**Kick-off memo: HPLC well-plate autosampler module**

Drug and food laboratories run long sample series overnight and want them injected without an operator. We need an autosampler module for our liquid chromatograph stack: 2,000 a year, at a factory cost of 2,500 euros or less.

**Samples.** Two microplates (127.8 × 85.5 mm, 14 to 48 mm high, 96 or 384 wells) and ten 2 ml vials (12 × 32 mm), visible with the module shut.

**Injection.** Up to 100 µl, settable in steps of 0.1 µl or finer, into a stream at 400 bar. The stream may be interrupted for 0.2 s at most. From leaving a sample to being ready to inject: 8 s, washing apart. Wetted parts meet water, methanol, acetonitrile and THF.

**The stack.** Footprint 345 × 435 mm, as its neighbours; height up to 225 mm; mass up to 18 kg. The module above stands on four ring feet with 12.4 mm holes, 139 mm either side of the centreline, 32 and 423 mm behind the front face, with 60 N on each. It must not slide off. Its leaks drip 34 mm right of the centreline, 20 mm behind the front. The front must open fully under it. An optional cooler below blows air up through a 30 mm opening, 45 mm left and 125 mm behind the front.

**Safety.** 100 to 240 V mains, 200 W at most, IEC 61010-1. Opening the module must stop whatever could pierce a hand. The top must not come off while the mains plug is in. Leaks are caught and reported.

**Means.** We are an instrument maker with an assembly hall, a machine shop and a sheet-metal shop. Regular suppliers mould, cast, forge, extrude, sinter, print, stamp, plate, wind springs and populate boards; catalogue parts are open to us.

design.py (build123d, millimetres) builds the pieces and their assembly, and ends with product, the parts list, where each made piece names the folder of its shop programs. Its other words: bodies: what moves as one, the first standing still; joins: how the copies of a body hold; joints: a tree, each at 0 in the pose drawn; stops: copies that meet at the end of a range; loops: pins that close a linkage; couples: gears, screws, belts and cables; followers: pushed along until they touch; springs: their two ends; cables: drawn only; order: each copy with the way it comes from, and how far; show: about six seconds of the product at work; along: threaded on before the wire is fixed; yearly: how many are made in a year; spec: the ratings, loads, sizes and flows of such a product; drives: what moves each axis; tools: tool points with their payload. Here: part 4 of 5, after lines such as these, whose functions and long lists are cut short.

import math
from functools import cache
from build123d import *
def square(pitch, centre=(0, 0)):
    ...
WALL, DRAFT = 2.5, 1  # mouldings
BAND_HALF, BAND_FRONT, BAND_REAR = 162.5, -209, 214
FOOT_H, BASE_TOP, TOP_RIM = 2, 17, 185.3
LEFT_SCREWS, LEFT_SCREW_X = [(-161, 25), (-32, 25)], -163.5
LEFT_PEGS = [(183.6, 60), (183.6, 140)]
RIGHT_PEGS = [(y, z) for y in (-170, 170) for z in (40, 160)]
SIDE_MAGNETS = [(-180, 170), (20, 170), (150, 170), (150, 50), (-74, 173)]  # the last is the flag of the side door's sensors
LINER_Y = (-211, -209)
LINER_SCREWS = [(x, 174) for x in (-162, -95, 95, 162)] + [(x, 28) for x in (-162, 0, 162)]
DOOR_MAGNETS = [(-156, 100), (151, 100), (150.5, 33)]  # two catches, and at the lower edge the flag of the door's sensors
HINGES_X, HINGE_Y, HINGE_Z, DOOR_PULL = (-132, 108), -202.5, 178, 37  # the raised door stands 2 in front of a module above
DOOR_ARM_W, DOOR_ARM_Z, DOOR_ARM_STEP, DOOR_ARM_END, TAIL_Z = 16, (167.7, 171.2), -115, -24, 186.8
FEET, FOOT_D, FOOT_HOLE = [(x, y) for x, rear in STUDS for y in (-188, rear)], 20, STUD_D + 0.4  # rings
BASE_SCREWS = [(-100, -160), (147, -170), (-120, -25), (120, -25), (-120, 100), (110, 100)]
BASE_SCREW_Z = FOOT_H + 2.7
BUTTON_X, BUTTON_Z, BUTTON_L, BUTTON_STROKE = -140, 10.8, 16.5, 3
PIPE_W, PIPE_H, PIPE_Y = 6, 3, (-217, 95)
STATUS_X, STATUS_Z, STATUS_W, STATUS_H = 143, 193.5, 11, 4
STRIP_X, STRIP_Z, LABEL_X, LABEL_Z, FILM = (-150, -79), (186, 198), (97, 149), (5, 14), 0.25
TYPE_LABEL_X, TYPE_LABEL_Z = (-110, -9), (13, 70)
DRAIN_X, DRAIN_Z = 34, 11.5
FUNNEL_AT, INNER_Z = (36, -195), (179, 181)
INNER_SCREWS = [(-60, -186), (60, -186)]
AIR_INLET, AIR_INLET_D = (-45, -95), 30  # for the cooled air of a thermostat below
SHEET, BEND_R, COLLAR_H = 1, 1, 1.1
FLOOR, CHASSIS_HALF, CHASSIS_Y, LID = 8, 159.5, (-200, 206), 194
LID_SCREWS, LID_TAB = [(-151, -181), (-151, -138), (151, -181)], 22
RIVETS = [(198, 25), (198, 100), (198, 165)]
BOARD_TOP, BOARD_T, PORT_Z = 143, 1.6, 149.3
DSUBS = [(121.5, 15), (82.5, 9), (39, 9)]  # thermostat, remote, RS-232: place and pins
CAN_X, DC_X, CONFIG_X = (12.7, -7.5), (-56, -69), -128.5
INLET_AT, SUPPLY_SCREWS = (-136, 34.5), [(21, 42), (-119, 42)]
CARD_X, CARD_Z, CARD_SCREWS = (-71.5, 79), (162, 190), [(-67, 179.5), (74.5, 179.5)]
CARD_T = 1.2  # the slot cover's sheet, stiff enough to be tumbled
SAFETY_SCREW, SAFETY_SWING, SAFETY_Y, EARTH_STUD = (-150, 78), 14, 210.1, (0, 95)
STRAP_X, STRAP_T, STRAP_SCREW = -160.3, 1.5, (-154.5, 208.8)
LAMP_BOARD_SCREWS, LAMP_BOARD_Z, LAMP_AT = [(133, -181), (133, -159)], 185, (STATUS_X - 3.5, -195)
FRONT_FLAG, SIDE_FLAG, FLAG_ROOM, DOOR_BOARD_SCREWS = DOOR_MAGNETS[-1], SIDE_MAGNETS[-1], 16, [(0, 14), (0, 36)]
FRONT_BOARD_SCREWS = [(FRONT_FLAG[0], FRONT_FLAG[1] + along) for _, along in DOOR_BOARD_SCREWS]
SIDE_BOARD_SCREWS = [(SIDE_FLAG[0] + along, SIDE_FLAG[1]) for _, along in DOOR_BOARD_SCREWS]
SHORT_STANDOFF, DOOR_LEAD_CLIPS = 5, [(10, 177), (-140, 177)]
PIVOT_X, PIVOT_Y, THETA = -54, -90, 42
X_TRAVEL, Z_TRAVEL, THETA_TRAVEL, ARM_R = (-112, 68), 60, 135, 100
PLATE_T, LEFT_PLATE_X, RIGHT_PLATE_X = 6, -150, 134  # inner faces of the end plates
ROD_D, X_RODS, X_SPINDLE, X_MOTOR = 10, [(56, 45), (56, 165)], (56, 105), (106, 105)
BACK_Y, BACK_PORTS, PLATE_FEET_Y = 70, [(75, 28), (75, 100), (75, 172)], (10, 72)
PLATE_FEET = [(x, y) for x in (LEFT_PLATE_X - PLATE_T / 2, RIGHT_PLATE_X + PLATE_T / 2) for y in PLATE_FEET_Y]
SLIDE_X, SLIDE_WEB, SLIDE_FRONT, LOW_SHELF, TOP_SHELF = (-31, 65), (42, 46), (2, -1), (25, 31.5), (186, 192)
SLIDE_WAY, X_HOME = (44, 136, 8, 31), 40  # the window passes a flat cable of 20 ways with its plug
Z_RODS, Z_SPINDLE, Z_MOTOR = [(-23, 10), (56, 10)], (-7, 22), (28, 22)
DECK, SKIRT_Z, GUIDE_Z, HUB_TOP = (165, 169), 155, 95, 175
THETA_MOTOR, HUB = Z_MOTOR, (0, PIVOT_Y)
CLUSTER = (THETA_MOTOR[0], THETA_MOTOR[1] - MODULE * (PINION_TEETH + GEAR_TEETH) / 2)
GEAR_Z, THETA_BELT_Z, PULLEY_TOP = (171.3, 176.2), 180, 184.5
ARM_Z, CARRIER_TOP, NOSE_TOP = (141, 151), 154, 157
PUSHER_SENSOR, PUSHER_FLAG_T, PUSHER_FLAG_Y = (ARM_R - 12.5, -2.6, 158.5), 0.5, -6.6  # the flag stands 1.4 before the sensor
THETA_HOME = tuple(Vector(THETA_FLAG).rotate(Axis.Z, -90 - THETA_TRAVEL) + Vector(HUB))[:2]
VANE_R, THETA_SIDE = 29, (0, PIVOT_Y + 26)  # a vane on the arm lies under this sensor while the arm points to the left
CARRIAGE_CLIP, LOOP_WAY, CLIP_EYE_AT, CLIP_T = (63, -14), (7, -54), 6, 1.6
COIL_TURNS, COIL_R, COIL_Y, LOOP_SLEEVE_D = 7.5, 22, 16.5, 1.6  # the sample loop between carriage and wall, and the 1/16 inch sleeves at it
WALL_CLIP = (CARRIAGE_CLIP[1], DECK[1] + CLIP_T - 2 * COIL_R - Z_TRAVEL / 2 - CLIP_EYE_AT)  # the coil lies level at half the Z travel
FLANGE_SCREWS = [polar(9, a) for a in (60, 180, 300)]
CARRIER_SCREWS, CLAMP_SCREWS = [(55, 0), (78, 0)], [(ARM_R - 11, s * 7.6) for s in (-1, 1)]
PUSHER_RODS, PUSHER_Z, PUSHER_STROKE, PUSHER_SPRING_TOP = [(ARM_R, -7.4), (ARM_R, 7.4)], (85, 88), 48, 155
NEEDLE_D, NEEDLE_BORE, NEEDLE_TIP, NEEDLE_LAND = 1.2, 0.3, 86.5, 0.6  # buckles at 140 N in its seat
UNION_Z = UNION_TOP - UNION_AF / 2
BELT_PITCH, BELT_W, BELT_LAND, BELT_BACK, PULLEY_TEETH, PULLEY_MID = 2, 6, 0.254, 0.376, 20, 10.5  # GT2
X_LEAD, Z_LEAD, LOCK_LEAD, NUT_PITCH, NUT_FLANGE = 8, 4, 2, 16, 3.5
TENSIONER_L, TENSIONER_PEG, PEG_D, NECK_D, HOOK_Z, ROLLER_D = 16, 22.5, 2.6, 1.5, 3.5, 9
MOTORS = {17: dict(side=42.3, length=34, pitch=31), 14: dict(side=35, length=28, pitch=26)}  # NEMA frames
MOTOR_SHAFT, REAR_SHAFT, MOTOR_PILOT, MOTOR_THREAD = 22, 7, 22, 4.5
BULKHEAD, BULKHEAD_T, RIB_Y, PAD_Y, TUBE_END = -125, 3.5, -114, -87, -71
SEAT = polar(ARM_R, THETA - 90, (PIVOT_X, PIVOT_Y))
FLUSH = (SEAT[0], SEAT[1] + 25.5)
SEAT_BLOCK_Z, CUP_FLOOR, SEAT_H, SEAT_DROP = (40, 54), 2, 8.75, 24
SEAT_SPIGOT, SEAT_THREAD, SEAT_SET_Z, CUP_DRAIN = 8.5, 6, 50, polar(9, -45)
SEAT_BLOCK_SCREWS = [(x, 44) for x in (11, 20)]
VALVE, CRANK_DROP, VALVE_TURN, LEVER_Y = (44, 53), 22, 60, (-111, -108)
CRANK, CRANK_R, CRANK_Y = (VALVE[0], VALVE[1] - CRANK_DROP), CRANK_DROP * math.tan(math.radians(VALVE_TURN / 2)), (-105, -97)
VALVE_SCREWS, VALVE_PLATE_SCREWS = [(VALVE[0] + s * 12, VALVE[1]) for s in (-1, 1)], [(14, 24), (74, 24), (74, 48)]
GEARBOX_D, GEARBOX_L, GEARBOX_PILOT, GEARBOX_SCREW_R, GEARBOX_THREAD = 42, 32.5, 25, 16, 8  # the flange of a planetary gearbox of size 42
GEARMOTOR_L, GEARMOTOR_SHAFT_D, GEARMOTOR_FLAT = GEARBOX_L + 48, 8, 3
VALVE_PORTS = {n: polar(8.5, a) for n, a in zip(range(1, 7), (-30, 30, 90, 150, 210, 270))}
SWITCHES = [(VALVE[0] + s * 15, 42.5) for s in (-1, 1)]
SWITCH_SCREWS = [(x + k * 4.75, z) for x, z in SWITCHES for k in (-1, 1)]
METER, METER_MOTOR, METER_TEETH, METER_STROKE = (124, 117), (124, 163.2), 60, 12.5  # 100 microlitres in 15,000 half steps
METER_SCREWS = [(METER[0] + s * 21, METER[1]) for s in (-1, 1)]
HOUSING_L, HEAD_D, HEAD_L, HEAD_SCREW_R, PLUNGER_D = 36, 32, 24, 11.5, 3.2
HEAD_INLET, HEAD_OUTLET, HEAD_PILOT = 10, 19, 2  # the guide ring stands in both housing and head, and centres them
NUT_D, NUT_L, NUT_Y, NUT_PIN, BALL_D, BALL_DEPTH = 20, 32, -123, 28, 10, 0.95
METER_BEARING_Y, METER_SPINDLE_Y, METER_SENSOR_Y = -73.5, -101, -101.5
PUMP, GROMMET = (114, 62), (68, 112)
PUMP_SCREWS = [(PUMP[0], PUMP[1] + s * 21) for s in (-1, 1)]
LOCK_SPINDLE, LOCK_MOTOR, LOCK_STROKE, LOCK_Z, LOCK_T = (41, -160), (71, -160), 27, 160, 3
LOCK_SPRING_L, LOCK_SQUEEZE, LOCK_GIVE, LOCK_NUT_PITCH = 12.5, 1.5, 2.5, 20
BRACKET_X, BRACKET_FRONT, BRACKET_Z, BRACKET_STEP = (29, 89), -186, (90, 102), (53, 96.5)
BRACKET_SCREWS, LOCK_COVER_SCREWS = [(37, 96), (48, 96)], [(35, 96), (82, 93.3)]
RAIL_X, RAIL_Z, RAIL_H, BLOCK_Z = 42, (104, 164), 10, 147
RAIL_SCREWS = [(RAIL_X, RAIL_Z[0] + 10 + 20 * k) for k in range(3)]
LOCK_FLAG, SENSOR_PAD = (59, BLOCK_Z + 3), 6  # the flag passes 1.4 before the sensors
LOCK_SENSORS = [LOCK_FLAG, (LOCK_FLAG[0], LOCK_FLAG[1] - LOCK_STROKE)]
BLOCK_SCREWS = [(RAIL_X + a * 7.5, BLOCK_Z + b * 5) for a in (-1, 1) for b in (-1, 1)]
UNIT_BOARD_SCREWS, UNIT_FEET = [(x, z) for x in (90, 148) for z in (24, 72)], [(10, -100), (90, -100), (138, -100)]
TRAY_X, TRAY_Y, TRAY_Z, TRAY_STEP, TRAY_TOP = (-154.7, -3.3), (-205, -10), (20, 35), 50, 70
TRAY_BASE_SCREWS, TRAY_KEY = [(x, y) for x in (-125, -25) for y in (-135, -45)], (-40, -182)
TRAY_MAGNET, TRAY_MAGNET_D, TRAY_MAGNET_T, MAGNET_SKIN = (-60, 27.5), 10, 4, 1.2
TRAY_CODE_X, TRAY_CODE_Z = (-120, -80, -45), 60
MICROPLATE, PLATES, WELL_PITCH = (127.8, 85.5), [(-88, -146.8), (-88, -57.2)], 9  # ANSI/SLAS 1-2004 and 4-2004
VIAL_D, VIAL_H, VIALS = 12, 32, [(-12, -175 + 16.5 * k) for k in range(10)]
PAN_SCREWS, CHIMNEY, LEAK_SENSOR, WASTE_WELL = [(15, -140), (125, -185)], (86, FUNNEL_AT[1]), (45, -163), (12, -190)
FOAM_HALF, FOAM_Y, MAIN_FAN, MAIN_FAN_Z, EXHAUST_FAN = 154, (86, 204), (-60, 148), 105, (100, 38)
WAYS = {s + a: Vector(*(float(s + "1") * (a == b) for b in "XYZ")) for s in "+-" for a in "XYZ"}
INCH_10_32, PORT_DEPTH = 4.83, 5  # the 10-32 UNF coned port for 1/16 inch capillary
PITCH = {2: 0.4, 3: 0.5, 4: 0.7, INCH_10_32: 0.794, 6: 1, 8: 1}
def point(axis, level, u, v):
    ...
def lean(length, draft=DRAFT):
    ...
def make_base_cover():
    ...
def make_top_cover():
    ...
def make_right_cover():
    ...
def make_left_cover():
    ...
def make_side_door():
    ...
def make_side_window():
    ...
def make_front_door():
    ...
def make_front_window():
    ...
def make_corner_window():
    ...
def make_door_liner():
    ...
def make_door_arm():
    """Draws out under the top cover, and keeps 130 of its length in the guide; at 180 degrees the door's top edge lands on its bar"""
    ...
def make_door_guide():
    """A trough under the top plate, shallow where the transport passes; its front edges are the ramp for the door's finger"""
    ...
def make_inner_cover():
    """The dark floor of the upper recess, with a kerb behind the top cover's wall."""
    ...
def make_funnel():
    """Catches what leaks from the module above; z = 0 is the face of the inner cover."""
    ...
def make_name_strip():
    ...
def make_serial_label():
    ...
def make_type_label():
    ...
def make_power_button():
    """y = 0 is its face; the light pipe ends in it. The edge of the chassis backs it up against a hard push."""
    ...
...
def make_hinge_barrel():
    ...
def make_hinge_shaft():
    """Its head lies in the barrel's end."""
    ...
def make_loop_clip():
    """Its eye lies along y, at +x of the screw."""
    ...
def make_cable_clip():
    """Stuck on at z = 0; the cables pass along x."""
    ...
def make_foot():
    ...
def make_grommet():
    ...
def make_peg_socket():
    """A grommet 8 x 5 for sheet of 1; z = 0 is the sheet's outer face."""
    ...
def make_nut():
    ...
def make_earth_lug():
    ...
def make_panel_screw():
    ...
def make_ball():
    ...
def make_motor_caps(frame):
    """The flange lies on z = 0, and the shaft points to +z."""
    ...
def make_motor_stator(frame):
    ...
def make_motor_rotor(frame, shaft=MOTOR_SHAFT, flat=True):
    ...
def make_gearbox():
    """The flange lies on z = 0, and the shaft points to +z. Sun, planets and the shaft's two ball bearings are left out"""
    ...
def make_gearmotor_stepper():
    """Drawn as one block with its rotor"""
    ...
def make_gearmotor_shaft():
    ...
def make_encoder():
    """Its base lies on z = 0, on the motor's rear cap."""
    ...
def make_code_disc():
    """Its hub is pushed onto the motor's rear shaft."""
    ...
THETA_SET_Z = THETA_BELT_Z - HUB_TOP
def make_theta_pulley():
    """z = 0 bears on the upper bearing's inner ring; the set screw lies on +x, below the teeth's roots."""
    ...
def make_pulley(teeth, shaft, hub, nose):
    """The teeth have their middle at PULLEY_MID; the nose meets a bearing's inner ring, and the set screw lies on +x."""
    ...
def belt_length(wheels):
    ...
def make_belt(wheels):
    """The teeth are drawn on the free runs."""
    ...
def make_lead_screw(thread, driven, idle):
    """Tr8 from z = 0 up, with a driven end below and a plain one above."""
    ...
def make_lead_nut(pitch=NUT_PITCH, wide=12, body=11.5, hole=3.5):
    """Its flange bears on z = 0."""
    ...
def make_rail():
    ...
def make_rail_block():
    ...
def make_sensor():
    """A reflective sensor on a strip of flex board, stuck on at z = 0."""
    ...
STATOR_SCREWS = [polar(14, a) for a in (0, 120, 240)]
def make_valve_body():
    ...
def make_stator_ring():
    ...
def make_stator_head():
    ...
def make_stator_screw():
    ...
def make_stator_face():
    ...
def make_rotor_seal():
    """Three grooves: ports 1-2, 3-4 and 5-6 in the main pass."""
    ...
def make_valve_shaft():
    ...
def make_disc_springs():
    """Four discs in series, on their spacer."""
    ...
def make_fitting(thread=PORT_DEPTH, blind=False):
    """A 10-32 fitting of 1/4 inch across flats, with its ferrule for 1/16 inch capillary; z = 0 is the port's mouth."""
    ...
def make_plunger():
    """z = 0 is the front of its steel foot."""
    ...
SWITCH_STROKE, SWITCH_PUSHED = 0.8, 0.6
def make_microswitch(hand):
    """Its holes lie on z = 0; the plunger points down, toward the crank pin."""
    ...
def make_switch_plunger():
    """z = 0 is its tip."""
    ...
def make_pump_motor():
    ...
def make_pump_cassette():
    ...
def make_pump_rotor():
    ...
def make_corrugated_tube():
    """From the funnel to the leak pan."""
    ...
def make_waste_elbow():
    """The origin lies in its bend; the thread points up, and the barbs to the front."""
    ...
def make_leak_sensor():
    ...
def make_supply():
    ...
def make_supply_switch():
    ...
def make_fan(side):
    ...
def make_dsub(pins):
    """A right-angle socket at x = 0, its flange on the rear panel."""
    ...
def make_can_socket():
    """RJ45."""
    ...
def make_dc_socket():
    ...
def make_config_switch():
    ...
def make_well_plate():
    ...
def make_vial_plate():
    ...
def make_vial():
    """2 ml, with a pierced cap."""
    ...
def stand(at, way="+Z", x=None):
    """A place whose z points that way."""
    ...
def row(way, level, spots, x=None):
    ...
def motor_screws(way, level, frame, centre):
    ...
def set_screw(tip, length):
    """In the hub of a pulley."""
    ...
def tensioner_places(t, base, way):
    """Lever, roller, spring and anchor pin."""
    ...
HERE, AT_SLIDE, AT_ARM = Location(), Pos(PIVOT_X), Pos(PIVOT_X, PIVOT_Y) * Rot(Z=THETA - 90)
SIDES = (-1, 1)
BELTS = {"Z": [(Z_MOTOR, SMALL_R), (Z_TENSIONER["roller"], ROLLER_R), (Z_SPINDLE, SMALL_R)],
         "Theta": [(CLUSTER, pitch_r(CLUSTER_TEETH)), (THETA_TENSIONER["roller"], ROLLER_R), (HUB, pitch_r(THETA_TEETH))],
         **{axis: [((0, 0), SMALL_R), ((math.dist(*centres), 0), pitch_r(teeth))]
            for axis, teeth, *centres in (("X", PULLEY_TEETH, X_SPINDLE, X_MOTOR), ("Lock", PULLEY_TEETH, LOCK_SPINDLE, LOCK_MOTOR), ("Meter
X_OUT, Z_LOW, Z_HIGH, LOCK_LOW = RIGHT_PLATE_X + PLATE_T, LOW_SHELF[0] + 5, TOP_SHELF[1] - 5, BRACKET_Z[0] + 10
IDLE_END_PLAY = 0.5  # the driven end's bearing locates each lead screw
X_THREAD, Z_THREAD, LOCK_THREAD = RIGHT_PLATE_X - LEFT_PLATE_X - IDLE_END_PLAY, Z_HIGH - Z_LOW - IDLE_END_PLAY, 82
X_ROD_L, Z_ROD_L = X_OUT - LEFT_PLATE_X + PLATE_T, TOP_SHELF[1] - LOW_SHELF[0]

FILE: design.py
AT_MOTOR = {"X": stand((RIGHT_PLATE_X, *X_MOTOR), "+X"), "Z": AT_SLIDE * stand((*Z_MOTOR, LOW_SHELF[1]), "-Z"), "Theta": AT_SLIDE * stand((*THETA_MOTOR, DECK[0]), x="-Y"),
            "Lock": stand((*LOCK_MOTOR, BRACKET_STEP[1]), "-Z"), "Metering": stand(point("Y", TUBE_END, *METER_MOTOR), "+Y"), "Valve": stand(point("Y", VALVE_MOTOR_Y, *CRANK), "-Y", "-Z")}
FRAMES = {"X": 17, "Z": 14, "Theta": 14, "Lock": 14, "Metering": 17}
AT_PULLEY = {"X": row("+X", X_OUT, [X_MOTOR, X_SPINDLE], "+Y"), "Z": [AT_SLIDE * p for p in row("-Z", LOW_SHELF[0] - 1, [Z_MOTOR, Z_SPINDLE])],
             "Lock": row("-Z", BRACKET_Z[0] - 1, [LOCK_MOTOR, LOCK_SPINDLE]), "Metering": row("+Y", METER_PLATE_Y[1], [METER_MOTOR])}
AT_SMALL_PULLEYS = [p for places in AT_PULLEY.values() for p in places]
AT_METER_PULLEY = stand(point("Y", METER_PLATE_Y[1], *METER), "+Y", "-Z")
AT_625 = [stand((RIGHT_PLATE_X, *X_SPINDLE), "+X"), stand((LEFT_PLATE_X, *X_SPINDLE), "-X"), AT_SLIDE * Pos(*Z_SPINDLE, LOW_SHELF[0]), AT_SLIDE * Pos(*Z_SPINDLE, Z_HIGH),
          Pos(*LOCK_SPINDLE, BRACKET_Z[0] + 5), Pos(*LOCK_SPINDLE, BRACKET_Z[0])]
AT_6800 = [Pos(PIVOT_X, PIVOT_Y, HUB_LIP), Pos(PIVOT_X, PIVOT_Y, HUB_TOP - 5)]
AT_608 = stand(point("Y", METER_BEARING_Y, *METER), "+Y")
AT_TENSIONERS = [{part: AT_SLIDE * place for part, place in tensioner_places(*t).items()} for t in ((Z_TENSIONER, LOW_SHELF[0], "-Z"), (THETA_TENSIONER, DECK[1], "+Z"))]
AT_VALVE = stand(point("Y", BULKHEAD, *VALVE), "-Y", "+Z")
AT_VALVE_SHAFT, AT_CRANK = AT_VALVE * Rot(Z=-VALVE_TURN / 2), stand(point("Y", CRANK_Y[1], *CRANK), "-Y", "-Z")
AT_HEAD, AT_NUT = stand(point("Y", BULKHEAD, *METER), "-Y"), stand(point("Y", NUT_Y, *METER), "+Y", "+Z")
AT_PUMP = stand(point("Y", BULKHEAD, *PUMP), "-Y", "+Z")
AT_UNION = AT_ARM * stand((UNION_X, 0, UNION_Z), "+X")
AT_SEAT, AT_FLUSH = (Pos(*at, SEAT_BLOCK_Z[1] + CUP_FLOOR) for at in (SEAT, FLUSH))
AT_FITTINGS = [*[AT_VALVE * Pos(*VALVE_PORTS[n], 62) for n in (1, 2, 4, 5, 6)], AT_HEAD * stand((0, -HEAD_D / 2, HOUSING_L + HEAD_INLET), "-Y"),
               AT_HEAD * stand((0, HEAD_D / 2, HOUSING_L + HEAD_OUTLET), "+Y"), AT_ARM * stand((UNION_X, 0, UNION_Z), "-X")]
TRAY_SENSOR_Y = TRAY_Y[1] + 2.9 - lean(TRAY_CODE_Z - TRAY_Z[0], 0.6)
AT_SENSORS = {"X home": stand((X_HOME, BACK_Y, X_RODS[1][1]), "-Y"), "Z home": AT_SLIDE * stand((-5, SLIDE_WEB[0], DECK[0] - 3), "-Y"), "Theta home": AT_SLIDE * stand((*THETA_HOME, DECK[0]), "-Z", "+Y"),
              "Pusher": AT_ARM * Pos(PUSHER_SENSOR) * Pos(Y=lean(PUSHER_SENSOR[2] - CARRIER_TOP)) * Rot(X=90 - DRAFT),
              **{name: stand(point("Y", BULKHEAD - SENSOR_PAD, *at), "-Y") for name, at in zip(("Lock open", "Lock shut"), LOCK_SENSORS)},
              "Metering home": stand((METER[0], METER_SENSOR_Y, METER[1] + 17.5), "+Y"), "Theta side": AT_SLIDE * stand((*THETA_SIDE, SKIRT_Z + 0.2), "-Z")}
AT_TRAY_SENSORS = [Pos(x, TRAY_SENSOR_Y, TRAY_CODE_Z) * Rot(X=90.6) * Rot(Z=90) * Pos(Z=-0.4) for x in TRAY_BITS]
AT_CODE_LABEL = Pos(TRAY_CODE_X[1], TRAY_BACK - lean(TRAY_CODE_Z - TRAY_Z[1], CODE_WALL_DRAFT), TRAY_CODE_Z) * Rot(X=90 + CODE_WALL_DRAFT) * Pos(Z=-FILM)
AT_HINGES = [stand((x - DOOR_ARM_W / 2, HINGE_Y, HINGE_Z), "+X") for x in HINGES_X]
AT_ENCODERS = [AT_MOTOR[m] * Pos(Z=-MOTORS[FRAMES[m]]["length"]) for m in ("X", "Z", "Theta")]
AT_THETA_SET = AT_ARM * stand((SHAFT_FLAT + 8, 0, THETA_BELT_Z), "+X")
STANDOFF_X = CHASSIS_HALF - SHORT_STANDOFF
AT_DOOR_BOARDS = [stand(point("Y", CHASSIS_Y[0] + SHORT_STANDOFF, *FRONT_FLAG), "+Y", "-X"), stand((-STANDOFF_X, *SIDE_FLAG), "+X", "-Z")]
AT_LOOP_CLIPS = [stand((STANDOFF_X, *WALL_CLIP), "-X", "+Z"), AT_SLIDE * stand((*CARRIAGE_CLIP, DECK[1]))]
AT_CABLE_CLIPS = [stand((88, BODY_BACK, GROMMET[1]), "+Y"), stand((-INNER_HALF, 0, 172), "+X"), *row("-Z", LID, [(148, 30), (148, -70)], "+Y"), *row("-X", INNER_HALF, DOOR_LEAD_CLIPS)]
STRIP_MID, LABEL_MID = sum(STRIP_Z) / 2, sum(LABEL_Z) / 2
BUSH_L, Z_BUFFER_L = 10, GUIDE_Z - Z_TRAVEL - LOW_SHELF[1]

if __name__ == "__main__":
    m3x6, m3x8, m3x10, m3x16 = (make_screw("button", 3, length) for length in (6, 8, 10, 16))
    m4x6, m4x10, m4x16 = (make_screw("button", 4, length) for length in (6, 10, 16))
    tapping, magnet, sensor, fitting, vial, rivet = make_screw("tapping", 2.9, 9.5), make_magnet(), make_sensor(), make_fitting(), make_vial(), make_rivet()
    door_arm, door_guide, cup, lever, foot, jack_screw = make_door_arm(), make_door_guide(), make_cup(), make_tensioner(), make_foot(), make_jack_screw()
    pusher_rod, pusher_spring, tension_spring, encoder, lead_nut = make_pusher_rod(), make_pusher_spring(), make_tension_spring(), make_encoder(), make_lead_nut()
    door_board, loop_clip, cable_clip = make_door_board(), make_loop_clip(), make_cable_clip()
    dsub_9, can_socket, dc_socket, stator_screw, bush = make_dsub(9), make_can_socket(), make_dc_socket(), make_stator_screw(), make_ring(12, ROD_D + 0.05, BUSH_L)
    assembly = Compound(children=[
        HERE * make_chassis(),  # Chassis-1
        HERE * make_rear_panel(),  # Rear panel-1
        *[p * rivet for p in row("-X", -CHASSIS_HALF, RIVETS) + row("+X", CHASSIS_HALF, RIVETS)],  # Rivet
        HERE * make_top_plate(),  # Top plate-1
        *[p * m3x6 for p in row("+Z", LID + SHEET, LID_SCREWS)],  # Top plate screw
        HERE * make_slot_cover(),  # Slot cover-1
        HERE * make_safety_lever(),  # Safety lever-1
        *[p * make_panel_screw() for p in row("+Y", CHASSIS_Y[1] + CARD_T, CARD_SCREWS)],  # Panel screw
        stand(point("Y", CHASSIS_Y[1], *SAFETY_SCREW), "+Y") * make_shoulder_screw(SHEET + 0.2),  # Lever pivot-1
        HERE * make_cover_strap(),  # Cover strap-1
        stand((*STRAP_SCREW, TOP_RIM - STRAP_T), "-Z") * make_screw("tapping", 2.2, 6.5),  # Strap screw-1
        *[p * m3x6 for p in row("+Y", CHASSIS_Y[1], SUPPLY_SCREWS)],  # Rear screw
        stand((sum(TYPE_LABEL_X) / 2, CHASSIS_Y[1], sum(TYPE_LABEL_Z) / 2), "+Y") * make_type_label(),  # Type label-1
        stand((*EARTH_STUD, FLOOR - SHEET), "-Z") * m4x10,  # Earth screw-1
        stand((*EARTH_STUD, FLOOR), x="-X") * make_earth_lug(),  # Earth lug-1
        Pos(*EARTH_STUD, FLOOR + 1.6) * make_ring(7.6, 4.1, 0.9),  # Earth washer-1
        Pos(*EARTH_STUD, FLOOR + 2.5) * make_nut(),  # Earth nut-1
        HERE * make_base_cover(),  # Base cover-1
        *[p * m3x6 for p in row("-Z", BASE_SCREW_Z, BASE_SCREWS)],  # Base screw
        *[Pos(*at, FOOT_H) * foot for at in FEET],  # Foot
        Pos(*AIR_INLET, FOOT_H) * make_hole_plug(),  # Air inlet plug-1
        HERE * make_top_cover(),  # Top cover-1
        HERE * make_left_cover(),  # Left cover-1
        *[p * m3x6 for p in row("-X", LEFT_SCREW_X, LEFT_SCREWS)],  # Left cover screw
        HERE * make_right_cover(),  # Right cover-1
        *[p * make_peg_socket() for p in row("-X", -CHASSIS_HALF, LEFT_PEGS) + row("+X", CHASSIS_HALF, RIGHT_PEGS)],  # Cover grommet
        HERE * make_side_door(),  # Side door-1
        HERE * make_side_window(),  # Side window-1
        *[p * magnet for p in row("-X", -CHASSIS_HALF, SIDE_MAGNETS)],  # Side door magnet
        HERE * make_front_door(),  # Front door-1
        HERE * make_front_window(),  # Front window-1
        HERE * make_corner_window(),  # Corner window-1
        HERE * make_door_liner(),  # Door liner-1
        *[p * make_screw("tapping", 2.2, 6.5) for p in row("+Y", LINER_Y[1], LINER_SCREWS)],  # Liner screw
        *[p * magnet for p in row("-Y", CHASSIS_Y[0], DOOR_MAGNETS)],  # Door magnet
        *[Pos(x) * door_arm for x in HINGES_X],  # Door arm
        *[p * make_hinge_barrel() for p in AT_HINGES],  # Hinge barrel
        *[p * make_hinge_shaft() for p in AT_HINGES],  # Hinge shaft
        *[Pos(x) * door_guide for x in HINGES_X],  # Door guide
        HERE * make_inner_cover(),  # Inner cover-1
        *[p * tapping for p in row("+Z", LID + SHEET, GUIDE_PLACES + INNER_SCREWS)],  # Guide screw
        Pos(*FUNNEL_AT, INNER_Z[1]) * make_funnel(),  # Funnel-1
        HERE * make_corrugated_tube(),  # Corrugated tube-1
        Pos(sum(STRIP_X) / 2, BAND_FRONT + lean(STRIP_MID - TOP_RIM), STRIP_MID) * Rot(X=90 - DRAFT) * make_name_strip(),  # Name strip-1
        Pos(sum(LABEL_X) / 2, BAND_FRONT + lean(BASE_TOP - LABEL_MID), LABEL_MID) * Rot(X=90 + DRAFT) * make_serial_label(),  # Serial label-1
        Pos(STATUS_X, BAND_FRONT, STATUS_Z) * make_status_pipe(),  # Status pipe-1
        Pos(BUTTON_X, PIPE_Y[0], BUTTON_Z) * make_power_button(),  # Power button-1
        Pos(BUTTON_X, PIPE_Y[0], BUTTON_Z) * make_light_pipe(),  # Light pipe-1
        Pos(BUTTON_X, PIPE_Y[1], BUTTON_Z) * make_coupler(),  # Coupler-1
        # supply and electronics
        HERE * make_supply(),  # Power supply-1
        HERE * make_supply_switch(),  # Power switch-1
        HERE * make_bottom_foam(),  # Bottom foam-1
        HERE * make_top_foam(),  # Top foam-1
        Pos(*MAIN_FAN, MAIN_FAN_Z) * make_fan(80),  # Main fan-1
        stand(point("Y", PANEL_Y, *EXHAUST_FAN), "-Y") * make_fan(60),  # Exhaust fan-1
        Pos(Z=BOARD_TOP - BOARD_T) * make_main_board(),  # Main board-1
        Pos(DSUBS[0][0]) * make_dsub(15),  # Thermostat socket-1
        *[Pos(x) * dsub_9 for x, _ in DSUBS[1:]],  # Serial socket
        *[p * jack_screw for p in row("+Y", CHASSIS_Y[1], JACK_SCREWS)],  # Jack screw
        *[Pos(x) * can_socket for x in CAN_X],  # CAN socket
        *[Pos(x) * dc_socket for x in DC_X],  # DC socket
        Pos(CONFIG_X) * make_config_switch(),  # Configuration switch-1
        *[p * door_board for p in AT_DOOR_BOARDS],  # Door board
        *[p * make_ring(4.2, 3, SHORT_STANDOFF) for p in row("+X", -CHASSIS_HALF, SIDE_BOARD_SCREWS) + row("-X", CHASSIS_HALF, [WALL_CLIP]) + row("+Y", CHASSIS_Y[0], FRONT_BOARD_SCREWS)],  # Wall standoff
        *[p * Pos(*at, BOARD_T) * m3x6 for p in AT_DOOR_BOARDS for at in DOOR_BOARD_SCREWS],  # Door board screw
        Pos(Z=LAMP_BOARD_Z - BOARD_T) * make_lamp_board(),  # Lamp board-1
        *[p * make_ring(4.2, 3, 10) for p in row("-Z", LID + SHEET, LAMP_BOARD_SCREWS)],  # Standoff
        *[p * m3x6 for p in row("-Z", LAMP_BOARD_Z - BOARD_T, LAMP_BOARD_SCREWS)],  # Lamp board screw
        *[p * cable_clip for p in AT_CABLE_CLIPS],  # Cable clip
        *[p * loop_clip for p in AT_LOOP_CLIPS],  # Loop clip
        *[p * Pos(Z=CLIP_T) * m3x6 for p in AT_LOOP_CLIPS],  # Loop clip screw
        # tray and leak pan
        HERE * make_tray_base(),  # Tray base-1
        HERE * make_leak_pan(),  # Leak pan-1
        *[p * tapping for p in row("-Z", FLOOR - SHEET, TRAY_BASE_SCREWS + PAN_SCREWS)],  # Floor screw
        Pos(*WASTE_WELL, DRAIN_Z) * make_waste_elbow(),  # Waste elbow-1
        Pos(*LEAK_SENSOR, SENSOR_SEAT) * make_leak_sensor(),  # Leak sensor-1
        *[p * sensor for p in AT_TRAY_SENSORS],  # Tray sensor
        HERE * make_tray(),  # Tray-1
        AT_CODE_LABEL * make_tray_code_label(),  # Tray code label-1
        *[stand(point("Y", TRAY_Y[1] + s * (MAGNET_SKIN + 0.1), *TRAY_MAGNET), way) * make_magnet(TRAY_MAGNET_D, TRAY_MAGNET_T) for s, way in ((1, "+Y"), (-1, "-Y"))],  # Tray magnet
        Pos(*PLATES[0], TRAY_Z[1]) * make_well_plate(),  # Well plate-1
        Pos(*PLATES[1], TRAY_Z[1]) * make_vial_plate(),  # Vial plate-1
        *[Pos(*at, TRAY_Z[1]) * vial for at in VIALS],  # Vial
        # motors, pulleys, bearings and sensors of all axes
        *[AT_MOTOR[m] * make_motor_caps(17) for m in ("X", "Metering")],  # Large motor case
        *[AT_MOTOR[m] * make_motor_stator(17) for m in ("X", "Metering")],  # Large motor stator
        *[AT_MOTOR[m] * make_motor_rotor(17) for m in ("X", "Metering")],  # Large motor rotor
        *[AT_MOTOR[m] * make_motor_caps(14) for m in ("Z", "Lock", "Theta")],  # Small motor case
        *[AT_MOTOR[m] * make_motor_stator(14) for m in ("Z", "Lock", "Theta")],  # Small motor stator
        *[AT_MOTOR[m] * make_motor_rotor(14) for m in ("Z", "Lock")],  # Small motor rotor
        AT_MOTOR["Theta"] * make_motor_rotor(14, THETA_MOTOR_SHAFT, False),  # Theta motor rotor-1
        *[p * encoder for p in AT_ENCODERS],  # Encoder
        *[p * make_code_disc() for p in AT_ENCODERS],  # Code disc
        *[p * make_pulley(PULLEY_TEETH, 5, 14, 1.5) for p in AT_SMALL_PULLEYS],  # Pulley
        *[p * set_screw(2, 5) * make_screw("set", 3, 5) for p in AT_SMALL_PULLEYS],  # Set screw
        *[p * make_inner_ring(625) for p in AT_625],  # Spindle bearing inner
        *[p * make_outer_ring(625) for p in AT_625],  # Spindle bearing outer
        *[t["lever"] * lever for t in AT_TENSIONERS],  # Tensioner
        *[t["lever"] * Pos(Z=WALL) * m3x8 for t in AT_TENSIONERS],  # Tensioner screw
        *[t["roller"] * make_ring(ROLLER_D, 4, 4) for t in AT_TENSIONERS],  # Tensioner roller
        *[t["spring"] * tension_spring for t in AT_TENSIONERS],  # Tension spring
        *[t["anchor"] * make_spring_anchor() for t in AT_TENSIONERS],  # Spring anchor
        *[p * sensor for p in AT_SENSORS.values()],  # Home sensor
        # X axis
        HERE * make_left_end_plate(),  # Left end plate-1
        HERE * make_right_end_plate(),  # Right end plate-1
        HERE * make_transport_back(),  # Transport back-1
        *[p * m4x16 for p in row("-X", LEFT_PLATE_X - PLATE_T, BACK_PORTS) + row("+X", X_OUT, BACK_PORTS)],  # End plate screw
        *[p * m3x8 for p in row("-Z", FLOOR - SHEET, PLATE_FEET)],  # Transport screw
        *[p * make_pin(ROD_D, X_ROD_L) for p in row("-X", X_OUT, X_RODS)],  # X rod
        *[p * make_screw("set", 3, 8) for p in row("-Y", X_ROD_FRONT - 8, X_ROD_SETS)],  # X rod set screw
        *[p * m3x10 for p in motor_screws("+X", X_OUT, 17, X_MOTOR)],  # X motor screw
        stand((RIGHT_PLATE_X, *X_SPINDLE), "-X") * make_lead_screw(X_THREAD, 21, 5 + IDLE_END_PLAY),  # X lead screw-1
        stand((X_OUT + PULLEY_MID, *X_SPINDLE), "+X") * make_belt(BELTS["X"]),  # X belt-1

        AT_SLIDE * make_x_slide(),  # X slide-1
        *[AT_SLIDE * p * bush for p in row("+X", SLIDE_X[0], X_RODS) + row("-X", SLIDE_X[1], X_RODS)],  # X bush
        AT_SLIDE * stand((SLIDE_X[0], *X_SPINDLE), "-X", "+Z") * lead_nut,  # X nut-1
        *[AT_SLIDE * p * m3x10 for p in row("-X", SLIDE_X[0] - NUT_FLANGE, nut_spots(X_SPINDLE))],  # X nut screw
        # Z axis
        *[AT_SLIDE * p * make_pin(ROD_D, Z_ROD_L) for p in row("+Z", LOW_SHELF[0], Z_RODS)],  # Z rod
        *[AT_SLIDE * p * make_screw("set", 3, 6) for p in row("-Y", Z_ROD_FRONT - 6, Z_ROD_SETS)],  # Z rod set screw
        *[AT_SLIDE * p * make_ring(14, ROD_D - 0.3, Z_BUFFER_L) for p in row("+Z", LOW_SHELF[1], Z_RODS)],  # Z buffer
        *[AT_SLIDE * p * m3x10 for p in motor_screws("-Z", LOW_SHELF[0], 14, Z_MOTOR)],  # Z motor screw
        AT_SLIDE * Pos(*Z_SPINDLE, Z_LOW) * make_lead_screw(Z_THREAD, 21, 5 + IDLE_END_PLAY),  # Z lead screw-1
        AT_SLIDE * Pos(Z=AT_PULLEY["Z"][1].position.Z - PULLEY_MID) * make_belt(BELTS["Z"]),  # Z belt-1
        AT_SLIDE * make_z_carriage(),  # Z carriage-1
        *[AT_SLIDE * p * bush for p in row("+Z", GUIDE_Z, Z_RODS) + row("-Z", DECK[1], Z_RODS)],  # Z bush
        AT_SLIDE * stand((*Z_SPINDLE, DECK[1]), x="+Y") * lead_nut,  # Z nut-1
        *[AT_SLIDE * p * m3x8 for p in row("+Z", DECK[1] + NUT_FLANGE, nut_spots(Z_SPINDLE))],  # Z nut screw
        # theta axis
        *[AT_SLIDE * p * m3x8 for p in motor_screws("+Z", DECK[1], 14, THETA_MOTOR)],  # Theta motor screw
        AT_MOTOR["Theta"] * Pos(Z=THETA_MOTOR_SHAFT - PINION_W) * make_pinion(),  # Pinion-1
        AT_SLIDE * Pos(*CLUSTER, GEAR_Z[0]) * make_cluster_gear(),  # Cluster gear-1
        AT_SLIDE * Pos(*CLUSTER, AXLE_SEAT) * make_cluster_axle(),  # Cluster axle-1
        AT_SLIDE * Pos(Z=THETA_BELT_Z) * make_belt(BELTS["Theta"]),  # Theta belt-1
        *[p * make_inner_ring(6800) for p in AT_6800],  # Theta bearing inner
        *[p * make_outer_ring(6800) for p in AT_6800],  # Theta bearing outer
        Pos(PIVOT_X, PIVOT_Y, HUB_LIP + 5) * make_bearing_spacer(),  # Bearing spacer-1
        Pos(PIVOT_X, PIVOT_Y, HUB_LIP + 5) * make_inner_spacer(),  # Inner spacer-1
        AT_ARM * make_theta_shaft(),  # Theta shaft-1
        AT_ARM * Pos(Z=HUB_TOP) * make_theta_pulley(),  # Theta pulley-1
        AT_THETA_SET * make_screw("set", 3, 8),  # Theta set screw-1
        AT_ARM * Pos(Z=PULLEY_TOP) * make_ring(12, 4.3, 1),  # Theta washer-1
        AT_ARM * Pos(Z=PULLEY_TOP + 1) * m4x10,  # Theta screw-1
        # arm, needle and pusher
        AT_ARM * make_arm(),  # Arm-1
        *[AT_ARM * p * m3x6 for p in row("-Z", ARM_DECK, FLANGE_SCREWS)],  # Arm screw
        AT_ARM * make_needle_carrier(),  # Needle carrier-1
        *[AT_ARM * p * m3x8 for p in row("+Z", CARRIER_TOP, CARRIER_SCREWS)],  # Carrier screw
        AT_ARM * make_needle_clamp(),  # Needle clamp-1
        *[AT_ARM * p * m3x16 for p in row("-Z", CLAMP_Z, CLAMP_SCREWS)],  # Clamp screw
        AT_UNION * make_needle_union(),  # Needle union-1
        AT_ARM * Pos(ARM_R, 0, NEEDLE_TIP) * make_needle(),  # Needle-1
        *[AT_ARM * Pos(*at, PUSHER_Z[0]) * pusher_rod for at in PUSHER_RODS],  # Pusher rod
        *[AT_ARM * Pos(*at, PUSHER_Z[1]) * pusher_spring for at in PUSHER_RODS],  # Pusher spring
        AT_ARM * make_pusher_flag(),  # Pusher flag-1
        AT_ARM * Pos(ARM_R, 0, PUSHER_Z[0]) * make_pusher_foot(),  # Pusher foot-1
        # sampling unit: body, seat and wash pump
        HERE * make_sampling_body(),  # Sampling body-1
        stand(point("Y", BULKHEAD, *GROMMET), "+Y") * make_grommet(),  # Grommet-1
        *[p * m4x6 for p in row("-Z", FLOOR - SHEET, UNIT_FEET)],  # Unit screw
        *[p * m4x10 for p in row("+Y", BODY_BACK, SEAT_BLOCK_SCREWS + BRACKET_SCREWS + VALVE_SCREWS)],  # Bulkhead screw
        stand((0, PAD_Y, 0), "+Y", "-X") * make_unit_board(),  # Unit board-1
        *[p * m3x6 for p in row("+Y", PAD_Y + BOARD_T, UNIT_BOARD_SCREWS)],  # Unit board screw
        HERE * make_seat_block(),  # Seat block-1
        *[Pos(*at, SEAT_BLOCK_Z[1]) * cup for at in (SEAT, FLUSH)],  # Cup
        AT_SEAT * make_needle_seat(),  # Needle seat-1
        AT_SEAT * stand((0, 0, -SEAT_SPIGOT), "-Z") * make_fitting(SEAT_THREAD),  # Seat fitting-1
        AT_FLUSH * make_flush_port(),  # Flush port-1
        *[p * make_screw("set", 3, 8) for p in (stand((SEAT[0], SEAT[1] - SPIGOT_R - 8, SEAT_SET_Z), "-Y"), stand((FLUSH[0] - SPIGOT_R - 8, FLUSH[1], SEAT_SET_Z), "-X"))],  # Seat set screw
        AT_PUMP * make_pump_motor(),  # Pump motor-1
        AT_PUMP * make_pump_cassette(),  # Pump cassette-1
        AT_PUMP * make_pump_rotor(),  # Pump rotor-1
        *[p * m3x8 for p in row("-Y", BULKHEAD - 2, PUMP_SCREWS)],  # Pump screw with thread lock
        *[p * fitting for p in AT_FITTINGS],  # Fitting
        AT_VALVE * Pos(*VALVE_PORTS[3], 62) * make_fitting(blind=True),  # Blanking plug-1
        # needle lock
        HERE * make_lock_bracket(),  # Lock bracket-1
        *[p * m3x10 for p in motor_screws("-Z", BRACKET_Z[0], 14, LOCK_MOTOR)],  # Lock motor screw
        Pos(*LOCK_SPINDLE, LOCK_LOW) * make_lead_screw(LOCK_THREAD, 26, 0),  # Lock lead screw-1
        AT_PULLEY["Lock"][1] * Pos(Z=PULLEY_MID) * make_belt(BELTS["Lock"]),  # Lock belt-1
        HERE * make_rail(),  # Lock rail-1
        *[p * make_screw("cap", 3, 8) for p in row("-Y", BULKHEAD - 3, RAIL_SCREWS)],  # Rail screw
        HERE * make_rail_block(),  # Lock rail block-1
        HERE * make_lock_arm(),  # Lock arm-1
        Pos(*LOCK_SPINDLE, LOCK_Z + LOCK_T) * make_lock_spring(),  # Lock spring-1
        Pos(*LOCK_SPINDLE, LOCK_NUT_Z) * make_lead_nut(LOCK_NUT_PITCH, 14, LOCK_SPRING_L - LOCK_GIVE, 4.2),  # Lock nut-1
        *[p * m3x6 for p in row("-Y", BULKHEAD - RAIL_H - LOCK_T, BLOCK_SCREWS)],  # Lock arm screw
        *[p * make_shoulder_screw(LOCK_SPRING_L + NUT_FLANGE) for p in row("+Z", LOCK_Z + LOCK_T, LOCK_PINS)],  # Lock nut screw
        HERE * make_lock_cover(),  # Lock cover-1
        *[p * m3x6 for p in row("-Y", BRACKET_FRONT - SHEET, LOCK_COVER_SCREWS)],  # Lock cover screw
        # injection valve
        AT_VALVE * make_valve_body(),  # Valve body-1
        AT_VALVE * Pos(Z=12) * make_ring(21.9, 8.1, 6),  # Valve thrust bearing-1
        AT_VALVE * Pos(Z=18) * make_disc_springs(),  # Valve disc springs-1
        AT_VALVE_SHAFT * make_valve_shaft(),  # Valve shaft-1
        AT_VALVE * Pos(Z=43) * make_ring(22.06, 17.94, 2),  # Isolation seal-1
        AT_VALVE * Pos(Z=45) * make_rotor_seal(),  # Rotor seal-1
        AT_VALVE * Pos(Z=42) * make_stator_ring(),  # Stator ring-1
        AT_VALVE * Pos(Z=48) * make_stator_face(),  # Stator face-1
        AT_VALVE * Pos(Z=52) * make_stator_head(),  # Stator head-1
        *[AT_VALVE * Pos(*at, 56) * stator_screw for at in STATOR_SCREWS],  # Stator screw
        AT_VALVE_SHAFT * Pos(Z=BULKHEAD - LEVER_Y[1]) * make_valve_lever(),  # Valve lever-1
        stand(point("Y", LEVER_Y[1], *VALVE), "+Y") * make_ring(9, 3.2, 0.8),  # Lever washer-1
        stand(point("Y", LEVER_Y[1] + 0.8, *VALVE), "+Y") * m3x6,  # Lever screw-1
        AT_MOTOR["Valve"] * make_gearmotor_stepper(),  # Gearmotor stepper-1
        AT_MOTOR["Valve"] * make_gearbox(),  # Gearmotor gearbox-1
        AT_MOTOR["Valve"] * make_gearmotor_shaft(),  # Gearmotor shaft-1
        AT_CRANK * make_valve_crank(),  # Valve crank-1
        AT_CRANK * stand((GEARMOTOR_FLAT + 8, 0, CRANK_W / 2), "+X") * make_screw("set", 4, 8),  # Crank set screw-1
        stand((CRANK[0] - CRANK_R, LEVER_Y[0], CRANK[1]), "+Y") * make_pin(4, 20),  # Crank pin-1
        HERE * make_valve_plate(),  # Valve plate-1
        *[p * m3x8 for p in row("+Y", VALVE_MOTOR_Y, VALVE_PLATE_SCREWS)],  # Valve plate screw
        *[p * make_ring(7.6, 4.1, 0.9) for p in row("-Y", PAD_Y, VALVE_MOTOR_SCREWS)],  # Gearmotor lock washer
        *[p * m4x10 for p in row("-Y", PAD_Y - 0.9, VALVE_MOTOR_SCREWS)],  # Valve motor screw
        Pos(point("Y", PAD_Y, *SWITCHES[0])) * make_microswitch(-1),  # Main pass switch-1
        Pos(point("Y", PAD_Y, *SWITCHES[1])) * make_microswitch(1),  # Bypass switch-1
        *[Pos(CRANK[0] + s * CRANK_R, PAD_Y, CRANK[1] + 2 - SWITCH_PUSHED * (s > 0)) * make_switch_plunger() for s in SIDES],  # Switch plunger
        *[p * make_screw("pan", 2, 10) for p in row("-Y", PAD_Y - 7.5, SWITCH_SCREWS)],  # Switch screw
        # metering drive and head
        HERE * make_metering_plate(),  # Metering plate-1
        *[p * m4x16 for p in row("+Y", METER_PLATE_Y[1], METER_SCREWS)],  # Metering plate screw
        *[p * m3x10 for p in motor_screws("+Y", METER_PLATE_Y[1], 17, METER_MOTOR)],  # Metering motor screw
        AT_608 * make_inner_ring(608),  # Metering bearing inner-1
        AT_608 * make_outer_ring(608),  # Metering bearing outer-1
        stand(point("Y", METER_SPINDLE_Y, *METER), "+Y") * make_metering_spindle(),  # Metering spindle-1
        AT_METER_PULLEY * make_pulley(METER_TEETH, 8, 24, 2),  # Metering pulley-1
        AT_METER_PULLEY * set_screw(4, 8) * make_screw("set", 3, 8),  # Metering set screw-1
        stand(point("Y", METER_PLATE_Y[1] + PULLEY_MID, *METER_MOTOR), "+Y", "-Z") * make_belt(BELTS["Metering"]),  # Metering belt-1
        AT_NUT * make_metering_nut(),  # Metering nut-1
        AT_NUT * stand((6.5, 0, NUT_PIN), "+X") * make_pin(4, 14),  # Nut pin-1
        AT_NUT * Pos(Z=BALL_DEPTH) * make_ball(),  # Thrust ball-1
        stand(point("Y", PLUNGER_FOOT_Y, *METER), "-Y") * make_plunger(),  # Plunger-1
        stand(point("Y", PLUNGER_FOOT_Y, *METER), "-Y") * make_plunger_spring(),  # Plunger spring-1
        AT_HEAD * make_head_housing(),  # Head housing-1
        AT_HEAD * Pos(Z=HOUSING_L - 3) * make_ring(7.98, PLUNGER_D + 0.04, 3 + HEAD_PILOT),  # Guide ring-1
        AT_HEAD * Pos(Z=HOUSING_L + HEAD_PILOT) * make_ring(8.09, PLUNGER_D, 4),  # Metering seal-1
        AT_HEAD * Pos(Z=HOUSING_L) * make_head_body(),  # Head body-1
        *[AT_HEAD * p * make_screw("cap", 4, 30) for p in row("-Z", HEAD_SCREW_SINK, HEAD_SCREWS)],  # Head screw
        *[p * make_screw("cap", 4, 45) for p in row("-Y", BULKHEAD - HOUSING_L, METER_SCREWS)],  # Housing screw
    ])

# ---------------------------------------------------------------- product
def one(*names):
    return [f"{name}-1" for name in names]


def some(name, *numbers):
    return [f"{name}-{n}" for n in numbers]


def many(name, count):
    return some(name, *range(1, count + 1))


def xyz(place, *local):
    return [round(c, 3) for c in (place * Pos(*local)).position]


def thread(male, d, start, end):
    return {"male": male, "d": d, "pitch": PITCH[d], "from": list(start), "to": list(end)}


def tapped(d, axis, start, end, *spots):
    return [thread(False, d, point(axis, start, *s), point(axis, end, *s)) for s in spots or [(0, 0)]]


def planned(table):
    return [thread(False, h["d"], h["at"], tuple(Vector(h["at"]) + WAYS[h["way"]] * h["depth"])) for h in table if h["kind"] == "tap"]


def unit(name, material, finish, grams=None, **more):
    return {"bought": name, "material": material, "finish": finish, **({"grams": grams} if grams else {}), **more}


def put(copies, way="+Z", travel=60):
    return {"put": copies, "from": list(WAYS[way]), "travel": travel}


def led(copies, *path):
    return {"put": copies, "path": [list(p) for p in path]}


def along(copies, place, sign=1, travel=40):
    return {"put": copies, "from": [round(sign * c, 6) for c in place.z_axis.direction], "travel": travel}


def radial(copies, place):
    return {"put": copies, "from": [round(c, 6) for c in place.x_axis.direction], "travel": 15}


def group(name, *steps):
    return {"group": name, "steps": [{"put": steps[0]}, *steps[1:]]}


def wound(*names):
    """An endless belt is slipped over its pulleys while the motor or tensioner is loose"""
    return {"put": one(*names), "in_place": "wound"}


def joint(name, kind, on, at, way, **more):
    return {"name": name, "type": kind, "on": on, "moves": name, "at": list(at), "axis": list(WAYS[way]), **more}


def lead(d, finish, *stations):
    """Each station is a body followed by points on it."""
    body, through = "frame", []
    for s in stations:
        if isinstance(s, str):
            body = s
        else:
            through.append([body, Vector(s)])
    ways = [(through[min(k + 1, len(through) - 1)][1] - p).normalized() + (p - through[max(k - 1, 0)][1]).normalized() if 0 < k < len(through) - 1
            else through[max(k, 1)][1] - through[max(k, 1) - 1][1] for k, (_, p) in enumerate(through)]
    return {"d": d, "finish": finish, "through": [[b, [round(c, 2) for c in p], [round(c, 3) for c in w.normalized()]] for (b, p), w in zip(through, ways)]}


COVER, WHITE, BLACK, SMOKE = "PC-ABS V0", "#ececf1 plastic", "#17181b plastic", "#0b0e14 gloss plastic"
ZINC, ALLOY, CASTING, STAINLESS = ("galvanised steel DX51D", "zinc steel"), ("aluminium 6061-T6", "aluminium"), ("aluminium A380", "aluminium"), ("stainless steel 303", "stainless steel")
EXTRUSION, WETTED, SPRING, CIRCUIT = ("aluminium 6063-T6", "aluminium"), ("stainless steel 316", "stainless steel"), ("stainless steel 304", "stainless steel"), ("FR4", "green plastic")
MADE = {
    **dict.fromkeys(["Base cover", "Top cover", "Left cover", "Right cover", "Side door", "Front door", "Door liner"], (COVER, WHITE)),
    **dict.fromkeys(["Side window", "Front window", "Corner window", "Status pipe"], ("PC", SMOKE)),
    **dict.fromkeys(["Door guide", "Inner cover", "Tray base", "Tray"], (COVER, BLACK)),
    **dict.fromkeys(["Door arm", "Needle carrier", "Tensioner"], ("PA6-GF30", BLACK)),
    **dict.fromkeys(["Funnel", "Cup", "Leak pan"], ("PP", BLACK)),
    **dict.fromkeys(["Cluster gear", "Pusher foot"], ("acetal (POM)", "white plastic")),
    **dict.fromkeys(["Bottom foam", "Top foam"], ("foam", "#2a2a2c plastic")),  # expanded polypropylene
    **dict.fromkeys(["Chassis", "Rear panel", "Top plate", "Slot cover", "Safety lever", "Cover strap"], ZINC),
    **dict.fromkeys(["Left end plate", "Right end plate", "Metering plate", "Seat block", "Lock bracket", "Bearing spacer", "Inner spacer", "Valve crank"], ALLOY),
    **dict.fromkeys(["Transport back", "X slide", "Head housing"], EXTRUSION),
    **dict.fromkeys(["Z carriage", "Arm", "Sampling body"], CASTING),
    **dict.fromkeys(["Theta shaft", "Cluster axle", "Metering spindle"], STAINLESS),
    **dict.fromkeys(["Head body", "Needle", "Needle union"], WETTED),
    **dict.fromkeys(["Tension spring", "Pusher spring", "Plunger spring", "Lock spring", "Pusher rod", "Pusher flag", "Lock arm", "Lock cover", "Valve plate"], SPRING),
    "Valve lever": ("stainless steel 17-4PH", "stainless steel"),
    **dict.fromkeys(["Pinion", "Metering nut"], ("brass C360", "brass")),
    "Needle seat": ("PEEK", "#c9b48c plastic"), "Flush port": ("PPS-GF40", "#c9b48c plastic"),
    **dict.fromkeys(["Main board", "Unit board", "Door board", "Lamp board"], CIRCUIT),
    "Needle clamp": ("PA6-GF30", "#2f8f5b plastic"), "Power button": (COVER, "#dcd8cc plastic"), "Coupler": ("PC", "clear"),
    "Light pipe": ("acrylic", "#20242a gloss plastic"),
    "Name strip": ("PC", "#f2f2f6 plastic"), **dict.fromkeys(["Serial label", "Type label"], ("PET", "#d9d9de plastic")), "Tray code label": ("PET", "white plastic"),
}
# Set screws, and the screws of the theta shaft, the valve lever and the tensioners, go in with thread lock.
CATALOGUE = {
    "ISO7380 M3x6": ["Top plate screw", "Rear screw", "Base screw", "Left cover screw", "Door board screw", "Lamp board screw", "Loop clip screw", "Arm screw", "Unit board screw", "Lock arm screw", "Lock cover screw", "Lever screw"],
    "ISO7380 M3x8": ["Tensioner screw", "Transport screw", "Z nut screw", "Theta motor screw", "Carrier screw", "Pump screw with thread lock", "Valve plate screw"],
    "ISO7380 M3x10": ["X motor screw", "X nut screw", "Z motor screw", "Lock motor screw", "Metering motor screw"], "ISO7380 M3x16": ["Clamp screw"],
    "ISO7380 M4x6": ["Unit screw"], "ISO7380 M4x10": ["Theta screw", "Bulkhead screw", "Earth screw", "Valve motor screw"], "ISO7380 M4x16": ["End plate screw", "Metering plate screw"],
    "ISO4762 M3x8": ["Rail screw"], "ISO4762 M4x30": ["Head screw"], "ISO4762 M4x45": ["Housing screw"], "ISO7045 M2x10": ["Switch screw"],
    "ISO4026 M3x5": ["Set screw"], "ISO4026 M3x6": ["Z rod set screw"], "ISO4026 M3x8": ["Metering set screw", "Seat set screw", "X rod set screw", "Theta set screw"], "ISO4026 M4x8": ["Crank set screw"],
    "TAPPING 2.9x9.5": ["Guide screw", "Floor screw"], "TAPPING 2.2x6.5": ["Liner screw", "Strap screw"],
    "ISO2338 4x14": ["Nut pin"], "ISO4032 M4": ["Earth nut"],
    "RIVET 3x2": ["Rivet"], "STANDOFF M3x10": ["Standoff"], "STANDOFF M3x5": ["Wall standoff"], "MAGNET 6x3": ["Side door magnet", "Door magnet"], "MAGNET 10x4": ["Tray magnet"],
    "BEARING 625": ["Spindle bearing inner", "Spindle bearing outer"], "BEARING 6800": ["Theta bearing inner", "Theta bearing outer"],
    "BEARING 608": ["Metering bearing inner", "Metering bearing outer"], "BEARING 684": ["Tensioner roller"],  # its outer ring turns with the belt; drawn as one ring
}
LARGE_MOTOR, SMALL_MOTOR = "NEMA 17 stepper motor 42 x 34, double shaft, 4 V 1.2 A, 0.26 N m", "NEMA 14 stepper motor 35 x 28, double shaft, 0.8 A, 0.12 N m"
GEARMOTOR = "planetary gearmotor, 2.4 N m at its 8 mm shaft in two ball bearings: gearbox 42, 5.18:1, on a NEMA 17 stepper motor 42 x 48, 3 V 1.7 A"
ENCODER, TORQUE_HINGE = "optical encoder 500 lines, 3.3 V, self-adhesive base, push-on code disc", "torque hinge cartridge 7 x 16, 0.3 N m, barrel and shaft knurled"
INJECTOR, WASH_PUMP, SUPPLY = "two-position six-port injection valve, 400 bar", "peristaltic pump with DC motor 24 V 3 W", "power supply 100-240 V to 24 V 8 A, 300 VA, with fuse, inlet and lit switch"
GUIDE, MICROSWITCH = "profile rail and carriage MGN9, 60 long", "subminiature microswitch 30 V 0.1 A"
SCREW_SETS = {"X": f"lead screw Tr8 x {X_LEAD} with preloaded nut, {X_THREAD} long", "Z": f"lead screw Tr8 x {Z_LEAD} with preloaded nut, {Z_THREAD} long", "Lock": f"lead screw Tr8 x {LOCK_LEAD} with nut, {LOCK_THREAD} long"}
STEEL, DARK = ("stainless steel 316", "stainless steel"), ("PBT-GF30", "black plastic")
UNITS = {
    "Large motor case": unit(LARGE_MOTOR, *CASTING, 60, threads=tapped(3, "Z", 0, -MOTOR_THREAD, *square(MOTORS[17]["pitch"]))),
    "Large motor stator": unit(LARGE_MOTOR, "electrical steel M400-50A", "blackened steel", 105), "Large motor rotor": unit(LARGE_MOTOR, "steel C45", "steel", 55),

    "Small motor case": unit(SMALL_MOTOR, *CASTING, 40, threads=tapped(3, "Z", 0, -MOTOR_THREAD, *square(MOTORS[14]["pitch"]))),
    "Small motor stator": unit(SMALL_MOTOR, "electrical steel M400-50A", "blackened steel", 58), "Small motor rotor": unit(SMALL_MOTOR, "steel C45", "steel", 32),
    "Theta motor rotor": unit(SMALL_MOTOR, "steel C45", "steel", 30), "Encoder": unit(ENCODER, *DARK, 5), "Code disc": unit(ENCODER, "PC", "clear", 1),
    "Gearmotor stepper": unit(GEARMOTOR, "electrical steel M400-50A", "blackened steel", 370), "Gearmotor shaft": unit(GEARMOTOR, "steel C45", "steel", 60),
    "Gearmotor gearbox": unit(GEARMOTOR, "steel C45", "steel", 180, threads=tapped(4, "Z", 0, -GEARBOX_THREAD, *GEARBOX_SCREWS)),
    "Crank pin": unit("hardened dowel pin 4 m6 x 20, steel, ISO 8734", "hardened shaft steel", "steel"), "Lever washer": unit("large washer ISO 7093 M3", "stainless steel 304", "stainless steel"),
    "Theta pulley": unit("GT2 pulley 48 teeth, bore 10, without hub", *ALLOY, threads=tapped(3, "X", 14, 5, (0, THETA_SET_Z))),
    "Pulley": unit("GT2 pulley 20 teeth, bore 5", *ALLOY, threads=tapped(3, "X", 7, 2.5, (0, 3.3))), "Metering pulley": unit("GT2 pulley 60 teeth, bore 8", *ALLOY, threads=tapped(3, "X", 12, 4, (0, 3.3))),
    **{f"{axis} belt": unit(f"GT2 toothed belt {belt_length(wheels)} x {BELT_W}", "rubber CR", "black rubber") for axis, wheels in BELTS.items()},
    **{f"{axis} lead screw": unit(name, *STAINLESS) for axis, name in SCREW_SETS.items()}, **{f"{axis} nut": unit(name, "acetal (POM)", "black plastic") for axis, name in SCREW_SETS.items()},
    "X rod": unit(f"ground shaft 10 h6 x {X_ROD_L}", "hardened shaft steel", "chrome"), "Z rod": unit(f"ground shaft 10 h6 x {Z_ROD_L}", "hardened shaft steel", "chrome"),
    **dict.fromkeys(["X bush", "Z bush"], unit("polymer plain bush 10 x 12 x 10", "acetal (POM)", "#d8c878 plastic")),
    **dict.fromkeys(["Hinge barrel", "Hinge shaft"], unit(TORQUE_HINGE, *STAINLESS)),
    **{name: unit(f"shoulder screw M3, shoulder 4 x {long:g}", *STAINLESS, threads=[thread(True, 3, (0, 0, 0), (0, 0, -4))]) for name, long in (("Lever pivot", SHEET + 0.2), ("Lock nut screw", LOCK_SPRING_L + NUT_FLANGE))},
    "Air inlet plug": unit(f"snap-in hole plug for a {AIR_INLET_D} hole, 2.5 mm panel", "PA6", "black plastic", flexible=True),
    "Foot": unit(f"self-adhesive rubber ring foot {FOOT_D} x {FOOT_HOLE:g} x {FOOT_H}", "rubber EPDM", "black rubber"),
    "Waste elbow": unit("hose elbow with taper thread M6 x 1 and barbs for 6 mm hose", "PP", "#e4e4e0 plastic", threads=[thread(True, 6, (0, 0, ELBOW_NECK), (0, 0, ELBOW_NECK + ELBOW_THREAD))]),
    "Thrust ball": unit(f"hardened stainless ball {BALL_D}, ISO 3290 G28", "stainless steel 420", "stainless steel"),  # what passes the metering seal may reach it
    "Spring anchor": unit("grooved pin with neck DIN 1469, 3 x 10", *STAINLESS),
    "Cable clip": unit("self-adhesive cable clip, 5 mm", "PA6", "white plastic"), "Loop clip": unit(f"P-clip {LOOP_SLEEVE_D} mm for an M3 screw", "PA6", "white plastic"),
    "Z buffer": unit(f"polyurethane buffer ring 10 x 14 x {Z_BUFFER_L}", "TPU", "black rubber"), "Theta washer": unit("large washer ISO 7093 M4", "stainless steel 304", "stainless steel"),
    "Lock rail": unit(GUIDE, "stainless steel 420", "steel"), "Lock rail block": unit(GUIDE, "stainless steel 420", "steel", 16, threads=tapped(3, "Y", BULKHEAD - RAIL_H, BULKHEAD - RAIL_H + 3.6, *BLOCK_SCREWS)),
    **dict.fromkeys(["Home sensor", "Tray sensor"], unit("reflective optical sensor 3.3 V on flex strip", *DARK, 0.5)),
    "Valve body": unit(INJECTOR, *STEEL, threads=tapped(4, "Z", 0, 9, (0, -12), (0, 12)) + tapped(4, "Z", 42, 34, *STATOR_SCREWS)), "Stator head": unit(INJECTOR, *STEEL, threads=tapped(INCH_10_32, "Z", 10, 10 - PORT_DEPTH, *VALVE_PORTS.values())),
    **dict.fromkeys(["Valve thrust bearing", "Valve disc springs", "Stator ring"], unit(INJECTOR, *STEEL)), "Valve shaft": unit(INJECTOR, *STEEL, threads=tapped(3, "Z", -16.8, -9)),
    "Stator screw": unit(INJECTOR, *STEEL, threads=[thread(True, 4, (0, 0, 0), (0, 0, -21))]),
    # the isolation seal's lips are sprung against ring and shaft; drawn as fitted
    "Isolation seal": unit(INJECTOR, "PTFE", "white plastic"), "Rotor seal": unit(INJECTOR, "polyimide", "#6b4420 plastic", 1.5), "Stator face": unit(INJECTOR, "ceramic", "#e8dfc8 plastic", 5),
    **{name: unit(f"10-32 {kind}", *STEEL, threads=[thread(True, INCH_10_32, (0, 0, 1), (0, 0, 0.5 - depth))]) for name, kind, depth in (
        ("Fitting", "capillary fitting with 40 degree ferrule", PORT_DEPTH), ("Seat fitting", "long capillary fitting with 40 degree PEEK ferrule, 0.3 N m", SEAT_THREAD), ("Blanking plug", "blanking plug", PORT_DEPTH))},
    "Cover grommet": unit("rubber grommet for an 8 mm hole, 8 x 5, 1 mm panel", "rubber", "black rubber", 0.48, flexible=True),
    "Earth lug": unit("bare ring terminal 2.5 mm2, M4", "copper, tinned", "tin", 1.2),
    **dict.fromkeys(["Earth washer", "Gearmotor lock washer"], unit("spring lock washer M4, DIN 127 B, 4.1 x 7.6 x 0.9", "spring steel", "zinc steel")),
    "Panel screw": unit("slotted panel screw M3 x 6, head 8 x 5", *STAINLESS, threads=[thread(True, 3, (0, 0, 0), (0, 0, -6))]),
    "Plunger": unit("sapphire plunger 3.2 with steel foot", "sapphire", "#e6e0e8 plastic", 6), "Guide ring": unit("ceramic guide ring 3.2 x 8 x 5", "ceramic", "white plastic", 0.8),
    # its spring presses both lips out by 0.2; drawn as fitted
    "Metering seal": unit("spring-energised PTFE plunger seal 3.2 x 8 x 4", "PTFE", "black plastic"),
    **dict.fromkeys(["Main pass switch", "Bypass switch"], unit(MICROSWITCH, *DARK, 2)), "Switch plunger": unit(MICROSWITCH, "acetal (POM)", "#b02820 plastic"),
    "Pump motor": unit(WASH_PUMP, "steel DC01", "zinc steel", 75), "Pump cassette": unit(WASH_PUMP, "PP", "#d9dad4 plastic", 15), "Pump rotor": unit(WASH_PUMP, "acetal (POM)", "white plastic", 10),
    "Corrugated tube": unit("corrugated tube 7 x 10", "PP", "#d9d9d2 plastic", 5, flexible=True, tube=10), "Grommet": unit("open grommet for a 12 hole", "rubber EPDM", "black rubber"), "Leak sensor": unit("self-heated thermistor leak sensor, NTC 2 k", *DARK, 2),
